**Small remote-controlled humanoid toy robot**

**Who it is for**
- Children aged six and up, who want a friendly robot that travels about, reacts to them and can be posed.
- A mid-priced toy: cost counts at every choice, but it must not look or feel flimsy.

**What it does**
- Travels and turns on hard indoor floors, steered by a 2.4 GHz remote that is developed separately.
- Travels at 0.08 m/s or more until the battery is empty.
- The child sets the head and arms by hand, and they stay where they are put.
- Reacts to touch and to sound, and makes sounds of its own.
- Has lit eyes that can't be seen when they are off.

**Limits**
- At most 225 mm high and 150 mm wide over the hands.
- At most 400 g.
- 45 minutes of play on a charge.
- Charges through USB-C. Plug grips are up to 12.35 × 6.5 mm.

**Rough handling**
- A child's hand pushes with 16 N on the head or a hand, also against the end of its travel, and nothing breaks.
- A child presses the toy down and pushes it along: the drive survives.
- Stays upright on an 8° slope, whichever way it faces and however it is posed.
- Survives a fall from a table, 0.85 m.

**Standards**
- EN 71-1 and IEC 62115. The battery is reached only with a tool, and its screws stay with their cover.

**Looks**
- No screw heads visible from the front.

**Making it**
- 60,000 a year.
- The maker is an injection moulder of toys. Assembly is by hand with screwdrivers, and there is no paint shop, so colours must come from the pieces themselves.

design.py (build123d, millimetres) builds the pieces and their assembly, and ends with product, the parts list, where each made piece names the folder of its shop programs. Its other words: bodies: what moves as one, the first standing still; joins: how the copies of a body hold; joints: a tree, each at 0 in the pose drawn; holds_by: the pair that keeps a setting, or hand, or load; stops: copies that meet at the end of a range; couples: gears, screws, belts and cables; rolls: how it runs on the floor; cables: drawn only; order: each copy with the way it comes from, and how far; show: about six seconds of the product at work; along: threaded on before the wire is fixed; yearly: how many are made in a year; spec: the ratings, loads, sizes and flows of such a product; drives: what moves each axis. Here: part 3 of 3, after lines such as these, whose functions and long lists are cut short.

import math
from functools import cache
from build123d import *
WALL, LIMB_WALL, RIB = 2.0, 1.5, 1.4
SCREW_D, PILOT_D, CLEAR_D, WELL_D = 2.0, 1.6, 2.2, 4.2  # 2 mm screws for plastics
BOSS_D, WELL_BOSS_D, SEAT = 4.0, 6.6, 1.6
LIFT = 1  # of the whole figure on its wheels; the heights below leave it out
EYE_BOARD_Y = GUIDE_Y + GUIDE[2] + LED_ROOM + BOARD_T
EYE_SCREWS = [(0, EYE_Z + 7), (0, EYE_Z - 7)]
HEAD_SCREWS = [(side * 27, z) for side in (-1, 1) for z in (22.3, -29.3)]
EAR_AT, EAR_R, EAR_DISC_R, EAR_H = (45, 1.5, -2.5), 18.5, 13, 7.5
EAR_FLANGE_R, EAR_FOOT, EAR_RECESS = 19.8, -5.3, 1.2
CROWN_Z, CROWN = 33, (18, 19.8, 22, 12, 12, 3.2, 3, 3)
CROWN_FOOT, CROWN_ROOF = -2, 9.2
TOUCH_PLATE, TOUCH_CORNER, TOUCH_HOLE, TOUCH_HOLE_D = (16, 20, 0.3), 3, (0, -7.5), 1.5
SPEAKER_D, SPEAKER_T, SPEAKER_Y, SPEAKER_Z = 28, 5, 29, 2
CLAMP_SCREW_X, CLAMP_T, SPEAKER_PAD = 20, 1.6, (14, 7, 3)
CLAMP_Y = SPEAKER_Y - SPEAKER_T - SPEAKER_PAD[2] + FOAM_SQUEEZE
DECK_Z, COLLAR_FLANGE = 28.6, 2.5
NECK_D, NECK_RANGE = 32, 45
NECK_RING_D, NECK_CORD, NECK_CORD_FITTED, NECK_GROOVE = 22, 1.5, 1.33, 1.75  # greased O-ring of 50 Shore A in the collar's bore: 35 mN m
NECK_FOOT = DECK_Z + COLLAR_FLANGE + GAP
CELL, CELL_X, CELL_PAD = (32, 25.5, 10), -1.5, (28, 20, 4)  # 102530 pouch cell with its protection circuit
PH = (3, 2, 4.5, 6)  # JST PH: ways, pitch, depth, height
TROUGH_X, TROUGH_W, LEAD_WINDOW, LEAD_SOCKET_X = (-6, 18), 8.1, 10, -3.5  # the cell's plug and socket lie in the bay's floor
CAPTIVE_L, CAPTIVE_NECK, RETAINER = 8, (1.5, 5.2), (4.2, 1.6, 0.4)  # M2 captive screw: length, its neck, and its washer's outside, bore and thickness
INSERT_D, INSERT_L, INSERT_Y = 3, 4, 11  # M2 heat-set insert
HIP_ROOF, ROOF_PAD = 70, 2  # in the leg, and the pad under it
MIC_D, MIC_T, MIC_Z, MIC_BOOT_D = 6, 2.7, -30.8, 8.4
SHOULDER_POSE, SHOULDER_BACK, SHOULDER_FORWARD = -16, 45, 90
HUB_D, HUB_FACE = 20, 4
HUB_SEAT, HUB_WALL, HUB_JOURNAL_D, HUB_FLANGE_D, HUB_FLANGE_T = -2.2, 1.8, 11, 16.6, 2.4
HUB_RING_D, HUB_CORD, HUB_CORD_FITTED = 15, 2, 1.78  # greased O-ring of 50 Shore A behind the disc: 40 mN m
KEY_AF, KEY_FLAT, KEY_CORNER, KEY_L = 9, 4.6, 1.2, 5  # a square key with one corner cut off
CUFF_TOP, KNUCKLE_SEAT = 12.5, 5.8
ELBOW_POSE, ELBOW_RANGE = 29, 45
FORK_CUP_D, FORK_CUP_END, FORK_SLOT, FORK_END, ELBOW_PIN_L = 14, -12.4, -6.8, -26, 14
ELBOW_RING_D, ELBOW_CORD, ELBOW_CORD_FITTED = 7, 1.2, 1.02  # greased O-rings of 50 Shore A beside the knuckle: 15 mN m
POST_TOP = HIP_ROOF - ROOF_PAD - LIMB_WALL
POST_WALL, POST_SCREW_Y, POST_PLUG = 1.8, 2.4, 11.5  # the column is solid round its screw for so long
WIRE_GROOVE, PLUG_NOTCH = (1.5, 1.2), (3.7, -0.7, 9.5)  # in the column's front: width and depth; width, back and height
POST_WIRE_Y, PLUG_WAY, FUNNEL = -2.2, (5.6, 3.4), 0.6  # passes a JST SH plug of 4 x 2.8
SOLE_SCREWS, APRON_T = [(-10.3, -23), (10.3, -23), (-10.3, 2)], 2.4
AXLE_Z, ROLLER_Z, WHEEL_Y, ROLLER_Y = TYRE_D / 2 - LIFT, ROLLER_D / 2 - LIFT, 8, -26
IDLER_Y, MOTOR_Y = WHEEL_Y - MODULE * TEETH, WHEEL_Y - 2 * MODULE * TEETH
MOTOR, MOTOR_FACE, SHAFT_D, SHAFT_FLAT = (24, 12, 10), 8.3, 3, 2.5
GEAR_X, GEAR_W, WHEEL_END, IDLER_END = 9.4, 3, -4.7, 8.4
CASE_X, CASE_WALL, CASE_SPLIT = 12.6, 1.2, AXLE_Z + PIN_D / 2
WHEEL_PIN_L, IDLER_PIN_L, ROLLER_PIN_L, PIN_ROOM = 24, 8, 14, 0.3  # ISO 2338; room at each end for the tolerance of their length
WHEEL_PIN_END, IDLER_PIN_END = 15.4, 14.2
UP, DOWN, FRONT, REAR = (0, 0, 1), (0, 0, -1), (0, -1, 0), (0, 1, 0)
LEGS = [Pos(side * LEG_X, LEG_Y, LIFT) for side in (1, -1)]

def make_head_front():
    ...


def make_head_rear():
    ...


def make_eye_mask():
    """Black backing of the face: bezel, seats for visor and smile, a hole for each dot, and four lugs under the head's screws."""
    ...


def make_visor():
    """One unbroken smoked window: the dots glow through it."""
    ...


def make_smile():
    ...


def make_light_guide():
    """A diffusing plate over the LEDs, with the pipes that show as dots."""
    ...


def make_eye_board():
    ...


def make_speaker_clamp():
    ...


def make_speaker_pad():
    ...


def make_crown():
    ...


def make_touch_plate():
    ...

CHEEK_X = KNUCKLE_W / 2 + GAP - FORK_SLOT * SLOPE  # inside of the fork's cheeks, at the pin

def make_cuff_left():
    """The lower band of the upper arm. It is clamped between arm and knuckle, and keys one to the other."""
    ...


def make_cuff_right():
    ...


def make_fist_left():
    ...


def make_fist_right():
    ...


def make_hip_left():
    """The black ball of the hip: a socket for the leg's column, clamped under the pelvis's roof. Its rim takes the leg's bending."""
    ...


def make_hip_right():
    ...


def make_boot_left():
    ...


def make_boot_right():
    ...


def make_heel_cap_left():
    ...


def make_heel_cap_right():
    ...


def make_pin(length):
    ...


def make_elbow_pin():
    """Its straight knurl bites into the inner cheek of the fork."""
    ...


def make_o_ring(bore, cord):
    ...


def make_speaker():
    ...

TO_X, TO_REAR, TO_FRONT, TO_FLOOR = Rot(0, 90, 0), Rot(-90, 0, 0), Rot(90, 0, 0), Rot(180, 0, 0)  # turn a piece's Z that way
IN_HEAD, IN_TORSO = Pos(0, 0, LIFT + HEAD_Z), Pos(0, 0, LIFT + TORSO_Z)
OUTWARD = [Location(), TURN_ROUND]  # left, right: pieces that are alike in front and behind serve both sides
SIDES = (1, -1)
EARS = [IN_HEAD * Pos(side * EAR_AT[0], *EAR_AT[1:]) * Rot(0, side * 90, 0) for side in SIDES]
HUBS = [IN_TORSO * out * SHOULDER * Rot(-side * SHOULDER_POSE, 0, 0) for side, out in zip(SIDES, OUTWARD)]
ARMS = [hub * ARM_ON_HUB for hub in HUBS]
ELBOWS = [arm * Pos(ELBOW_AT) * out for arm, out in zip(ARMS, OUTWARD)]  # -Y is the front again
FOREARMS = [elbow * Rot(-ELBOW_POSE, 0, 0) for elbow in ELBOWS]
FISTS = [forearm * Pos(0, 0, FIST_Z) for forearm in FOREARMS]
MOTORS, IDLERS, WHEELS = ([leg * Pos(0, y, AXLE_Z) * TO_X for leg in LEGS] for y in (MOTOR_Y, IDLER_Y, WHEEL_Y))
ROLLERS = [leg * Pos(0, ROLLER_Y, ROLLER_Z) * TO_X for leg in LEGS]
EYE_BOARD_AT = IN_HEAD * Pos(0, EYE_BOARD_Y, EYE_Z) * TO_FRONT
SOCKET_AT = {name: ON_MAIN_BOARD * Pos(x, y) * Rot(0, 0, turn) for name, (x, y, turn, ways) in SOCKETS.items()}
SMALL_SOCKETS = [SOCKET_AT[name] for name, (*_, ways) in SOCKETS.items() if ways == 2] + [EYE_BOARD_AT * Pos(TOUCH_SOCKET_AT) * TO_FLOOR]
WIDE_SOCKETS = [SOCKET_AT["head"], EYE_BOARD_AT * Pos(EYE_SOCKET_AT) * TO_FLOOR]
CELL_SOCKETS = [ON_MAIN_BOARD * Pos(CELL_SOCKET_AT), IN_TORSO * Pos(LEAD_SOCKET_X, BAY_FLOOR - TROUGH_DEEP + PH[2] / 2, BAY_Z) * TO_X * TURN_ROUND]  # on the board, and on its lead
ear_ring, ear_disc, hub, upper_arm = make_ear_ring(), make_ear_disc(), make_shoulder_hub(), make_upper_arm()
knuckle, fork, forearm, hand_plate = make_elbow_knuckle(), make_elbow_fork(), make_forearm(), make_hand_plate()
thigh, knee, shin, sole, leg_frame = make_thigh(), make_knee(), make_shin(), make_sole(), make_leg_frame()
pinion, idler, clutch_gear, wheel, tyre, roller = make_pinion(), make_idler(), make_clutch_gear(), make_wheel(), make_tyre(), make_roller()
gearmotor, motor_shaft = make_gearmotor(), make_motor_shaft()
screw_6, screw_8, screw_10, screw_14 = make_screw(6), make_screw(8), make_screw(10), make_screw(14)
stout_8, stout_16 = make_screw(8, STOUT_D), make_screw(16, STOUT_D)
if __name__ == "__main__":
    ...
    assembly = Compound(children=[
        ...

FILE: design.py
        IN_TORSO * Pos(0, 0, NECK_FOOT - NECK_GROOVE / 2) * make_o_ring(NECK_RING_D, NECK_CORD),  # Neck ring-1
        IN_HEAD * make_head_front(),  # Head front-1
        IN_HEAD * make_head_rear(),  # Head rear-1
        IN_HEAD * make_eye_mask(),  # Eye mask-1
        IN_HEAD * make_visor(),  # Visor-1
        IN_HEAD * make_smile(),  # Smile-1
        IN_HEAD * make_light_guide(),  # Light guide-1
        EYE_BOARD_AT * make_eye_board(),  # Eye board-1
        *[place * ear_ring for place in EARS],  # Ear ring
        *[place * Pos(0, 0, EAR_H - EAR_RECESS) * ear_disc for place in EARS],  # Ear disc
        IN_HEAD * Pos(0, 0, CROWN_Z) * make_crown(),  # Crown-1
        IN_HEAD * Pos(0, 0, CROWN_Z + CROWN_ROOF - TOUCH_PLATE[2]) * make_touch_plate(),  # Touch plate-1
        IN_HEAD * Pos(0, SPEAKER_Y, SPEAKER_Z) * TO_FRONT * make_speaker(),  # Speaker-1
        IN_HEAD * Pos(0, CLAMP_Y, SPEAKER_Z) * TO_REAR * make_speaker_pad(),  # Speaker pad-1
        IN_HEAD * Pos(0, CLAMP_Y, SPEAKER_Z) * TO_FRONT * make_speaker_clamp(),  # Speaker clamp-1
        *[IN_HEAD * Pos(side * CLAMP_SCREW_X, CLAMP_Y - CLAMP_T, SPEAKER_Z) * TO_FRONT * screw_6 for side in SIDES],  # Clamp screw
        *[IN_HEAD * Pos(x, EYE_BOARD_Y, z) * TO_REAR * screw_8 for x, z in EYE_SCREWS],  # Eye screw
        *[IN_HEAD * Pos(x, SEAT, z) * TO_REAR * screw_14 for x, z in HEAD_SCREWS],  # Head screw

        *[place * TO_X * hub for place in HUBS],  # Shoulder hub
        *[place * Pos(HUB_SEAT + HUB_CORD_FITTED / 2, 0, 0) * TO_X * make_o_ring(HUB_RING_D, HUB_CORD) for place in HUBS],  # Shoulder ring
        *[place * Pos(HUB_FACE - KEY_L - SEAT, 0, 0) * Rot(0, -90, 0) * stout_8 for place in HUBS],  # Hub screw
        *[place * upper_arm for place in ARMS],  # Upper arm
        ELBOWS[0] * make_cuff_left(),  # Cuff left-1
        ELBOWS[1] * make_cuff_right(),  # Cuff right-1
        *[place * knuckle for place in ELBOWS],  # Elbow knuckle
        *[place * Pos(side * (CHEEK_X - ELBOW_CORD_FITTED / 2), 0, 0) * TO_X * make_o_ring(ELBOW_RING_D, ELBOW_CORD) for place in ELBOWS for side in SIDES],  # Elbow ring
        *[place * Pos(0, 0, KNUCKLE_SEAT) * TO_FLOOR * stout_16 for place in ELBOWS],  # Knuckle screw
        *[place * out * Pos(-ELBOW_PIN_L / 2 - 0.3, 0, 0) * TO_X * make_elbow_pin() for place, out in zip(FOREARMS, OUTWARD)],  # Elbow pin
        *[place * out * fork for place, out in zip(FOREARMS, OUTWARD)],  # Elbow fork
        *[place * forearm for place in FOREARMS],  # Forearm
        *[place * Pos(0, 0, FORK_END + SEAT) * screw_8 for place in FOREARMS],  # Fist screw
        FISTS[0] * make_fist_left(),  # Fist left-1
        FISTS[1] * make_fist_right(),  # Fist right-1
        *[place * out * hand_plate for place, out in zip(FISTS, OUTWARD)],  # Hand plate

        LEGS[0] * make_hip_left(),  # Hip left-1
        LEGS[1] * make_hip_right(),  # Hip right-1
        *[place * out * thigh for place, out in zip(LEGS, OUTWARD)],  # Thigh
        *[place * knee for place in LEGS],  # Knee
        *[place * shin for place in LEGS],  # Shin
        LEGS[0] * make_boot_left(),  # Boot left-1
        LEGS[1] * make_boot_right(),  # Boot right-1
        LEGS[0] * make_heel_cap_left(),  # Heel cap left-1
        LEGS[1] * make_heel_cap_right(),  # Heel cap right-1
        *[place * sole for place in LEGS],  # Sole
        *[place * leg_frame for place in LEGS],  # Leg frame
        *[place * Pos(0, POST_SCREW_Y, HIP_ROOF + LIMB_WALL) * stout_16 for place in LEGS],  # Hip screw
        *[place * Pos(x, y, CASE_SPLIT - SEAT) * TO_FLOOR * screw_10 for place in LEGS for x, y in SOLE_SCREWS],  # Sole screw
        *[place * Pos(0, 0, MOTOR_FACE) * gearmotor for place in MOTORS],  # Gearmotor
        *[place * Pos(0, 0, MOTOR_FACE) * motor_shaft for place in MOTORS],  # Motor shaft
        *[place * pinion for place in MOTORS],  # Pinion
        *[place * idler for place in IDLERS],  # Idler
        *[place * Pos(0, 0, IDLER_PIN_END - IDLER_PIN_L) * make_pin(IDLER_PIN_L) for place in IDLERS],  # Idler pin
        *[place * clutch_gear for place in WHEELS],  # Clutch gear
        *[place * wheel for place in WHEELS],  # Wheel
        *[place * tyre for place in WHEELS],  # Tyre
        *[place * Pos(0, 0, WHEEL_PIN_END - WHEEL_PIN_L) * make_pin(WHEEL_PIN_L) for place in WHEELS],  # Wheel pin
        *[place * roller for place in ROLLERS],  # Roller
        *[place * Pos(0, 0, -ROLLER_PIN_L / 2) * make_pin(ROLLER_PIN_L) for place in ROLLERS],  # Roller pin
    ])


# ---------------------------------------------------------------- The product
WHITE, BLUE, BLACK = "#f4f4f4 plastic", "#2276cc plastic", "#161616 plastic"
POM = "acetal (POM)"
NAMES = ("left", "right")


def made(name, finish, material="ABS", **more):
    return {name: {"folder": name.lower().replace(" ", "_"), "material": material, "finish": finish, **more}}


def bought(name, sold_as, finish, material, grams, **more):
    return {name: {"bought": sold_as, "finish": finish, "material": material, "grams": grams, **more}}


def point(place, *at):
    return [round(v, 3) for v in (place * Pos(*at)).position]


def way(place, *direction):
    return [round(v, 5) for v in (place * Pos(*direction)).position - place.position]


def put(copies, source=None, travel=30):
    step = {"put": [copies] if isinstance(copies, str) else list(copies)}
    return step | {"from": list(source), "travel": travel} if source else step


def numbered(name, first, count):
    return [f"{name}-{k}" for k in range(first, first + count)]


def group(name, *steps):
    return {"group": name, "steps": list(steps)}


def leg_steps(k):
    n, name = k + 1, NAMES[k]
    return group(
        f"{name} leg",
        group(f"{name} wheel set", put(f"Wheel-{n}"), put(f"Tyre-{n}", (1, 0, 0)), put(f"Clutch gear-{n}", (1, 0, 0)), put(f"Wheel pin-{n}", (-1, 0, 0))),
        group(f"{name} idler set", put(f"Idler-{n}"), put(f"Idler pin-{n}", (-1, 0, 0))),
        group(f"{name} roller set", put(f"Roller-{n}"), put(f"Roller pin-{n}", (-1, 0, 0))),
        group(f"{name} motor set", put([f"Gearmotor-{n}", f"Motor shaft-{n}"]), put(f"Pinion-{n}", (1, 0, 0))),
        group(f"{name} gear train", put(f"@{name} wheel set"), put(f"@{name} idler set", (1, 0, 0)), put(f"@{name} motor set", (-1, 0, 0))),
        group(f"{name} boot", put(f"Boot {name}-1"), put(f"Heel cap {name}-1", (SIDES[k], 0, 0))),
        put(f"Sole-{n}"), put(f"@{name} roller set", UP), put(f"@{name} gear train", UP),
        put(f"Leg frame-{n}", UP), put(f"Sole screw-{3 * n}", DOWN), put(f"@{name} boot", UP, 80), put(numbered("Sole screw", 3 * n - 2, 2), DOWN),
        *(put(copy, UP, 80) for copy in (f"Shin-{n}", f"Knee-{n}", f"Thigh-{n}", f"Hip {name}-1")))


def arm_steps(k):
    n, name = k + 1, NAMES[k]
    inward, down = way(HUBS[k], -1, 0, 0), way(ELBOWS[k], *DOWN)
    return group(
        f"{name} arm",
        group(f"{name} hand", put(f"Fist {name}-1"), put(f"Hand plate-{n}", way(FOREARMS[k], SIDES[k], 0, 0)), put(f"Forearm-{n}", way(FOREARMS[k], *UP)),
              put(f"Elbow fork-{n}", way(FOREARMS[k], *UP), 45), put(f"Fist screw-{n}", way(FOREARMS[k], *UP), 45)),
        put(f"Upper arm-{n}"), put(f"Cuff {name}-1", down), put(f"Elbow knuckle-{n}", down), put(f"Knuckle screw-{n}", down),
        *(put(copy, way(ELBOWS[k], side, 0, 0), 10) for copy, side in zip(numbered("Elbow ring", 2 * n - 1, 2), SIDES)),
        put(f"@{name} hand", way(FOREARMS[k], *DOWN)), put(f"Elbow pin-{n}", way(ELBOWS[k], -SIDES[k], 0, 0), 20),
        put(f"Shoulder hub-{n}", inward), put(f"Hub screw-{n}", inward), put(f"Shoulder ring-{n}", inward))


HEAD_STEPS = group(
    "head",
    group("eye board", put("Eye board-1"), put(["Wide socket-2", "Small socket-5"], REAR)),
    group("face", put("Eye mask-1"), put("Visor-1", FRONT), put("Smile-1", FRONT), put("Light guide-1", REAR), put("@eye board", REAR), put(numbered("Eye screw", 1, 2), REAR)),
    group("clamp", put("Speaker clamp-1"), put("Speaker pad-1", REAR)),
    group("back of head", put("Head rear-1"), put("Speaker-1", FRONT, 45), put("@clamp", FRONT, 45), put(numbered("Clamp screw", 1, 2), FRONT, 45)),
    group("crown", put("Crown-1"), put("Touch plate-1", DOWN)),
    *(group(f"{NAMES[k]} ear", put(f"Ear ring-{k + 1}"), put(f"Ear disc-{k + 1}", (SIDES[k], 0, 0))) for k in range(2)),
    put("Head front-1"), put("@face", REAR, 50), put(["Wide plug-2", "Small plug-5"], REAR), put("@crown", REAR, 40), put("@left ear", REAR), put("@right ear", REAR), put("Neck-1", REAR),
    put("@back of head", REAR, 40), put(numbered("Head screw", 1, 4), REAR, 45), put("Neck ring-1", DOWN), put("Collar-1", DOWN))


def run(body, place, *points):
    return [(body, place, p) for p in points]


def harness(colours, d, *runs):
    """Cores that lie side by side along each place's X. A point's fourth number spreads them to the pitch of their terminals."""
    return [{"d": d, "finish": f"{colour} rubber", "through": [
        [body, point(place, x + (k - (len(colours) - 1) / 2) * (pitch[0] if pitch else d + 0.05), y, z)] for part in runs for body, place, (x, y, z, *pitch) in part]}
        for k, colour in enumerate(colours)]


def plugged(body, socket, pitch=1, high=6):
    """Out of a plug."""
    return run(body, socket, (0, 0.2, high, pitch), (0, 0.2, high + 1.5, pitch))

def motor_leads(k):
    """From the motor's tags over the gear case, and up the groove in the column's front."""
    tags, across = MOTOR_FACE - MOTOR[0] - 0.4, LEGS[k] * Rot(0, 0, 90)
    groove = [(0, WIRE_GROOVE[1] - 0.5 - depth / 2, z) for z, depth in ((23, 12.8), (40, 12.1), (57.5, 11.4))]
    socket = SOCKET_AT[f"{NAMES[k]} motor"]
    turned_as_socket = Pos(socket.position) * Rot(0, 0, 90)
    return harness(
        ("red", "black"), 0.7,
        run("body", across, (MOTOR_Y, -tags, AXLE_Z, 8), (MOTOR_Y - 0.6, -tags + 0.05, 10.2, 5), (MOTOR_Y - 1.5, -tags, 11.9, 2), (MOTOR_Y - 1.7, 15.3, 13.1), (MOTOR_Y - 1, 13.6, 13.7),
            (MOTOR_Y + 0.5, 10.6, 14.8), (MOTOR_Y + 1.5, 8.3, 18), (MOTOR_Y + 2, 5.6, 19.7)),
        run("body", LEGS[k], (-1.5, -9, 19.8), (0, -6.9, 20.5), *groove, (0, -3.8, 61), (0, POST_WIRE_Y, POST_TOP), (0, POST_WIRE_Y, HIP_ROOF + 4), (-SIDES[k] * 3, POST_WIRE_Y, HIP_ROOF + 9)),
        run("body", turned_as_socket, (0.6, -SIDES[k] * 3, 9.2), (0, 0, 7.5, 1), (0, 0, 6, 1)))


# Supply: one protected 3.7 V 800 mAh cell, whose plus, thermistor and minus reach the board by a JST PH extension lead, behind a resettable fuse of 1.1 A.
#   An MCP73833 charges it at 0.28 A from 5 V on the USB-C socket, between 4 and 44 C only; the 5 V shut the switched rail off.
#   A lamp between socket and switch is lit while the toy is on, and while it charges, until the cell is full.
#   Switched rail, 3.0 to 4.2 V, 1.0 A peak, behind a MOSFET that the power switch works: DRV8833 bridge (two gearmotors, 0.1 A running and limited
#   to 0.27 A each, by a pair down each leg's column; the controller reads both currents), PAM8302 amplifier (8 ohm speaker, 0.36 W, 0.3 A peak,
#   by a pair through the neck), and by six cores through the neck the eye board (0.07 A), whose 56 LEDs get a constant 5 mA, one row at a time.
#   3.3 V rail, 0.03 A, from a regulator: 2.4 GHz controller module, sound memory and microphone stage (a pair from the pelvis).
#   2.8 V rail, under 1 mA, from a regulator on the eye board: the touch chip (one lead to the plate under the crown).
#   Each gearmotor has 100 nF across its brushes, which keeps their sparks out of the radio.
#   There are no brakes, encoders or fans. The remote and the controller's firmware, which ramps the motors and stops them on a stall or a lost signal, are left out
CELL_CORES, CELL_END = ("red", "white", "black"), CELL_X + CELL[0] / 2
CABLES = [
    *motor_leads(0), *motor_leads(1),
    *harness(("red", "black", "yellow", "green", "blue", "white"), 0.7, plugged("body", SOCKET_AT["head"]), run("body", IN_TORSO, (3, 3.5, 2), (2, -2, 14), (1.5, 2, 25)),
             run("head", IN_HEAD, (1.5, 2, -34), (3, -1, -24)), run("head", WIDE_SOCKETS[1], (0, 1.5, 14)), plugged("head", WIDE_SOCKETS[1])[::-1]),
    *harness(("red", "black"), 0.8, plugged("body", SOCKET_AT["speaker"]), run("body", IN_TORSO, (11, -7.5, 4), (0, -7, 14), (-2.5, -2, 25)),
             run("head", IN_HEAD, (-2.5, -2, -34), (-3, 4, -20), (0, 16, -10), (0, SPEAKER_Y - 5, SPEAKER_Z - 11, 4), (0, SPEAKER_Y - 2.6, SPEAKER_Z - 10.5, 5))),
    *harness(("yellow",), 0.8, plugged("head", SMALL_SOCKETS[-1]), run("head", IN_HEAD, (-5, -10.5, 14), (-2, -8.5, 24), (*TOUCH_HOLE, 34), (*TOUCH_HOLE, CROWN_Z + CROWN_ROOF - TOUCH_PLATE[2]))),
    *harness(("white", "black"), 0.7, run("body", IN_TORSO, (0, 0, MIC_Z + 1 + MIC_T, 2), (0.6, -1, -24), (6, -12, -19), (7, -20.5, -14.5), (7, -21.8, -10), (7, -20.8, -3.5)),
             plugged("body", SOCKET_AT["microphone"])[::-1]),
    *harness(CELL_CORES, 1.0, plugged("body", CELL_SOCKETS[0], PH[1], PH[3] + 1.8), run("body", IN_TORSO, (-8.5, 2.5, 2.5), (-10, -5, 4), (-12, -10, 9)),  # slack, to draw the socket out of the bay
             run("body", CELL_SOCKETS[1], (3, 17, -10), (1, 9, -11), (0, 2.5, -9), (0, 0, -4, 1.5), (0, 0, 0, PH[1]))),
    *harness(CELL_CORES, 1.0, plugged("body", CELL_SOCKETS[1], PH[1], PH[3] + 1.8),
             run("body", CELL_SOCKETS[1] * Pos(0, 0, CELL_END - LEAD_SOCKET_X), (0, 0.6, -2), (0, -0.8, 1.8), (0, -5, 3), (0, -8.8, 2), (0, -9.5, 0))),
]

GEARMOTOR = "DC gear motor N20, 3-6 V, 100:1, 120 rpm at 3.7 V, short D-shaft 3 x 4, 100 nF suppressor in its end cap"
product = {
    "name": "Robo Pal Mini toy robot",
    "yearly": 60000,
    "pieces": {
        **{k: v for name in ("Head front", "Head rear", "Chest", "Back", "Pelvis", "Battery door", "Upper arm", "Cuff left", "Cuff right", "Forearm", "Hand plate", "Thigh", "Shin", "Boot left", "Boot right")
           for k, v in made(name, WHITE).items()},
        **{k: v for name in ("Smile", "Crown", "Ear ring", "Collar", "Chest panel", "Waist band", "Elbow knuckle", "Elbow fork", "Fist left", "Fist right", "Knee", "Heel cap left", "Heel cap right", "Sole")
           for k, v in made(name, BLUE).items()},
        **{k: v for name in ("Eye mask", "Speaker clamp", "Hip left", "Hip right", "Leg frame") for k, v in made(name, BLACK).items()},
        **made("Ear disc", "#7db4ee plastic"), **made("Visor", "#808894 clear", "PC"),
        **made("Light guide", "#8ff4ff plastic", "PC"),
        **made("Neck", BLACK, POM), **made("Shoulder hub", BLACK, POM),
        **made("Pinion", WHITE, POM), **made("Idler", "#e8e0c8 plastic", "PA6"), **made("Clutch gear", WHITE, POM), **made("Wheel", "#e8e0c8 plastic", "PA6"), **made("Roller", WHITE, POM),
        **made("Tyre", "black rubber", "rubber NR"), **made("Microphone boot", "black rubber", "silicone"),
        **{k: v for name in ("Cell pad", "Plug pad", "Speaker pad") for k, v in made(name, "black foam", "foam").items()},
        **made("Touch plate", "copper", "copper"), **made("Main board", "green", "FR4"), **made("Eye board", "black", "FR4"),
        **{name: {"bought": "TAPPING 2x6"} for name in ("Board screw", "Clamp screw")},
        **{name: {"bought": "TAPPING 2x8"} for name in ("Eye screw", "Fist screw")},
        **{name: {"bought": "TAPPING 2x14"} for name in ("Torso screw", "Head screw")},
        **{name: {"bought": "TAPPING 2.6x16"} for name in ("Knuckle screw", "Hip screw")},
        "Sole screw": {"bought": "TAPPING 2x10"}, "Hub screw": {"bought": "TAPPING 2.6x8"}, "Door insert": {"bought": f"INSERT M2x{INSERT_L}"},
        **bought("Door screw", f"captive pan head screw M2 x {CAPTIVE_L}, cross recess, reduced shank", "zinc steel", "cold-heading steel C10C", 0.2,
                 threads=[{"male": True, "d": SCREW_D, "pitch": 0.4, "from": [0, 0, -CAPTIVE_NECK[1]], "to": [0, 0, -CAPTIVE_L]}]),
        **bought("Door washer", "push-on retaining washer for M2 captive screws", WHITE, "PA6", 0.01, flexible=True),
        **{name: {"bought": f"ISO2338 2x{length}"} for name, length in (("Idler pin", IDLER_PIN_L), ("Wheel pin", WHEEL_PIN_L), ("Roller pin", ROLLER_PIN_L))},
        **bought("Elbow pin", f"knurled pin 2 x {ELBOW_PIN_L}, nickel-plated", "steel", "mild steel S235", 0.35),
        "Neck ring": {"bought": f"ORING {NECK_RING_D}x{NECK_CORD}", "material": "silicone"}, "Shoulder ring": {"bought": f"ORING {HUB_RING_D}x{HUB_CORD}", "material": "silicone"},
        "Elbow ring": {"bought": f"ORING {ELBOW_RING_D}x{ELBOW_CORD}", "material": "silicone"},
        **bought("Gearmotor", GEARMOTOR, "steel", "mild steel S235", 9), **bought("Motor shaft", GEARMOTOR, "steel", "stainless steel 303", 0.5),
        **bought("Cell", "lithium polymer cell 102530, 3.7 V 800 mAh, with protection circuit and 10k thermistor, three leads", "aluminium", "lithium polymer", 16),
        **bought("Speaker", "speaker 28 mm 8 ohm 0.5 W", "steel", "mild steel S235", 5), **bought("Microphone", "electret microphone 6 x 2.7", "aluminium", "aluminium 1050-H14", 0.3),
        **bought("USB socket", "USB-C receptacle, 6 pin, 5 V 3 A", "steel", "stainless steel 304", 0.6), **bought("Power switch", "slide switch SPDT, right angle, 12 V 0.1 A", BLACK, "PA6", 0.6),
        **bought("Cell socket", "JST PH socket, 3 ways, 2 A", WHITE, "PA6", 0.2), **bought("Cell plug", "JST PH plug PHR-3, 2 A", WHITE, "PA6", 0.1),
        **bought("Small socket", "JST SH header BM02B-SRSS, 1 A", WHITE, "PA6", 0.1), **bought("Small plug", "JST SH plug SHR-02V, 1 A", WHITE, "PA6", 0.05),
        **bought("Wide socket", "JST SH header BM06B-SRSS, 1 A", WHITE, "PA6", 0.2), **bought("Wide plug", "JST SH plug SHR-06V, 1 A", WHITE, "PA6", 0.1),
    },
    "bodies": {
        "body": ["Pelvis-1"],
        "head": ["Head front-1", "Head rear-1", "Neck-1", "Neck ring-1", "Eye mask-1", "Visor-1", "Smile-1", "Light guide-1", "Eye board-1", "Crown-1", "Touch plate-1", "Speaker-1", "Speaker pad-1", "Speaker clamp-1",
                 "Wide socket-2", "Wide plug-2", "Small socket-5", "Small plug-5", *numbered("Head screw", 1, 4),
                 *(copy for name in ("Ear ring", "Ear disc", "Clamp screw", "Eye screw") for copy in numbered(name, 1, 2))],
        **{f"{name} {body}": [f"{piece}-{n}" for piece in pieces] + {"forearm": [f"Fist {name}-1"], "upper arm": [f"Cuff {name}-1", *numbered("Elbow ring", 2 * n - 1, 2)]}.get(body, [])
           for n, name in enumerate(NAMES, 1) for body, pieces in {
            "upper arm": ("Upper arm", "Shoulder hub", "Shoulder ring", "Hub screw", "Elbow knuckle", "Knuckle screw"),
            "forearm": ("Forearm", "Elbow fork", "Elbow pin", "Fist screw", "Hand plate"),
            "wheel": ("Wheel", "Tyre", "Clutch gear"), "idler": ("Idler",), "pinion": ("Pinion", "Motor shaft"), "roller": ("Roller",)}.items()},
    },
    "joins": [
        ["Visor-1", "Eye mask-1", "glue"], ["Smile-1", "Eye mask-1", "glue"], ["Chest panel-1", "Chest-1", "glue"],
        ["Touch plate-1", "Crown-1", "glue"], ["Cell pad-1", "Cell-1", "glue"], ["Plug pad-1", "Cell-1", "glue"], ["Speaker pad-1", "Speaker clamp-1", "glue"],  # by adhesive film
        ["Microphone boot-1", "Pelvis-1", "press"], ["Microphone-1", "Microphone boot-1", "press"], *([copy, "Back-1", "press"] for copy in numbered("Door insert", 1, 2)),
        *([copy, "Main board-1", "solder"] for copy in ("USB socket-1", "Power switch-1", "Cell socket-1", "Wide socket-1", *numbered("Small socket", 1, 4))),
        ["Wide socket-2", "Eye board-1", "solder"], ["Small socket-5", "Eye board-1", "solder"],
        # The plugs are held by their contacts and small detents, and pull out by hand
        *([f"{size} plug-{n}", f"{size} socket-{n}", "press"] for size, count in (("Cell", 2), ("Wide", 2), ("Small", 5)) for n in range(1, count + 1)),
        *(join for n, name in enumerate(NAMES, 1) for join in (
            [f"Ear disc-{n}", f"Ear ring-{n}", "glue"], [f"Hand plate-{n}", f"Fist {name}-1", "glue"], [f"Heel cap {name}-1", f"Boot {name}-1", "glue"],
            [f"Elbow pin-{n}", f"Elbow fork-{n}", "press"], [f"Pinion-{n}", f"Motor shaft-{n}", "press"], [f"Tyre-{n}", f"Wheel-{n}", "press"])),
    ],
    "joints": [
        {"name": "neck", "type": "hinge", "on": "body", "moves": "head", "at": point(IN_TORSO, 0, 0, DECK_Z), "axis": UP, "range": [-NECK_RANGE, NECK_RANGE], "holds_by": ["Neck ring-1", "Collar-1"]},
        *(joint for k, name in enumerate(NAMES) for joint in (
            {"name": f"{name} shoulder", "type": "hinge", "on": "body", "moves": f"{name} upper arm", "at": point(HUBS[k], HUB_SEAT, 0, 0), "axis": way(HUBS[k], -SIDES[k], 0, 0),
             "range": [-SHOULDER_BACK - SHOULDER_POSE, SHOULDER_FORWARD - SHOULDER_POSE], "holds_by": [f"Shoulder ring-{k + 1}", "Chest-1"]},
            {"name": f"{name} elbow", "type": "hinge", "on": f"{name} upper arm", "moves": f"{name} forearm", "at": point(ELBOWS[k], 0, 0, 0), "axis": way(ELBOWS[k], -1, 0, 0),
             "range": [-ELBOW_POSE, ELBOW_RANGE - ELBOW_POSE], "holds_by": [f"Elbow ring-{2 * k + 1}", f"Elbow fork-{k + 1}"]},
            *({"name": f"{name} {part}", "type": "hinge", "on": "body", "moves": f"{name} {part}", "at": point(places[k], 0, 0, x), "axis": (1, 0, 0)}
              for part, places, x in (("wheel", WHEELS, 0), ("idler", IDLERS, GEAR_X), ("pinion", MOTORS, MOTOR_FACE), ("roller", ROLLERS, 0))))),
    ],
    "stops": [
        *({"joint": "neck", "at": end, "between": ["Neck-1", "Chest-1"]} for end in (-NECK_RANGE, NECK_RANGE)),
        *({"joint": f"{name} shoulder", "at": end - SHOULDER_POSE, "between": [f"Shoulder hub-{n}", shell]}
          for n, name in enumerate(NAMES, 1) for end, shell in ((-SHOULDER_BACK, "Back-1"), (SHOULDER_FORWARD, "Chest-1"))),
        *({"joint": f"{name} elbow", "at": end - ELBOW_POSE, "between": [f"Elbow fork-{n}", f"Elbow knuckle-{n}"]} for n, name in enumerate(NAMES, 1) for end in (0, ELBOW_RANGE)),
    ],
    "couples": [couple for n, name in enumerate(NAMES, 1) for couple in (
        {"follows": f"{name} idler", "drive": f"{name} wheel", "ratio": -1, "between": [f"Idler-{n}", f"Clutch gear-{n}"]},
        {"follows": f"{name} pinion", "drive": f"{name} idler", "ratio": -1, "between": [f"Pinion-{n}", f"Idler-{n}"]})],
    # At 3.7 V the gearmotor would stall at 57 mN m; it is rated for a quarter of that, and gives 30 at the bridge's limit. Two meshes pass on nine tenths.
    "drives": [{"joint": f"{name} wheel", "by": [f"Gearmotor-{n}", f"Motor shaft-{n}"], "rated": 0.012, "peak": 0.027, "speed": 720} for n, name in enumerate(NAMES, 1)],
    "rolls": {"along": FRONT, "wheels": [[f"{name} {part}", f"{copy}-{n}"] for n, name in enumerate(NAMES, 1) for part, copy in (("wheel", "Tyre"), ("roller", "Roller"))]},
    "cables": CABLES,
    "order": [
        leg_steps(0), leg_steps(1), arm_steps(0), arm_steps(1), HEAD_STEPS,
        group("main board", put("Main board-1"), put(["USB socket-1", "Power switch-1", "Cell socket-1", "Wide socket-1", *numbered("Small socket", 1, 4)], UP)),
        group("microphone", put("Microphone boot-1"), put("Microphone-1", UP)),
        group("chest", put("Chest-1"), put("Chest panel-1", FRONT)),
        group("back", put("Back-1"), put(numbered("Door insert", 1, 2), FRONT)),
        group("door", put("Battery door-1"), put(numbered("Door screw", 1, 2), REAR), put(numbered("Door washer", 1, 2), FRONT)),
        group("cell connector", put("Cell socket-2"), put("Cell plug-2", (1, 0, 0))),  # plugged together outside the bay
        group("cell", put("Cell-1"), put("Cell pad-1", REAR), put("Plug pad-1", FRONT)),
        put("Pelvis-1"), put("@left leg", DOWN), put("@right leg", DOWN), put(numbered("Hip screw", 1, 2), UP), put("@microphone", UP, 40), put("Waist band-1", UP),
        put("@main board", UP), put(numbered("Board screw", 1, 2), UP), put(["Wide plug-1", "Cell plug-1", *numbered("Small plug", 1, 4)], UP),
        put("@chest", FRONT, 50), put("@head", REAR, 60), put("@left arm", REAR, 50), put("@right arm", REAR, 50), put("@back", REAR, 50), put(numbered("Torso screw", 1, 4), REAR, 45),
        put("@cell connector", REAR), put("@cell", REAR), put("@door", REAR),
    ],
    # Only the wheels are driven; a hand turns head and arms.
    "show": [
        {"light": True, "seconds": 0.3},
        {"move": {"roll": 120}, "seconds": 1.4},
        {"move": {"neck": -40, "right shoulder": 100, "right elbow": 15}, "seconds": 1.1},
        {"move": {"neck": 40, "right shoulder": -20, "right elbow": -25, "left shoulder": 100, "left elbow": 15}, "seconds": 1.3},
        {"move": {"neck": 0, "right shoulder": 0, "right elbow": 0, "left shoulder": 0, "left elbow": -25}, "seconds": 1},
        {"move": {"roll": 0, "left elbow": 0}, "seconds": 1.4},
    ],
    "spec": {"size": [None, None, 200 + LIFT], "grams": 320, "volts": 3.7, "run_hours": 0.75,
             "loads": [{"joint": joint, "newtons": 16} for joint in ("neck", "left shoulder", "left elbow")]},  # a child's hand, against the stops
}
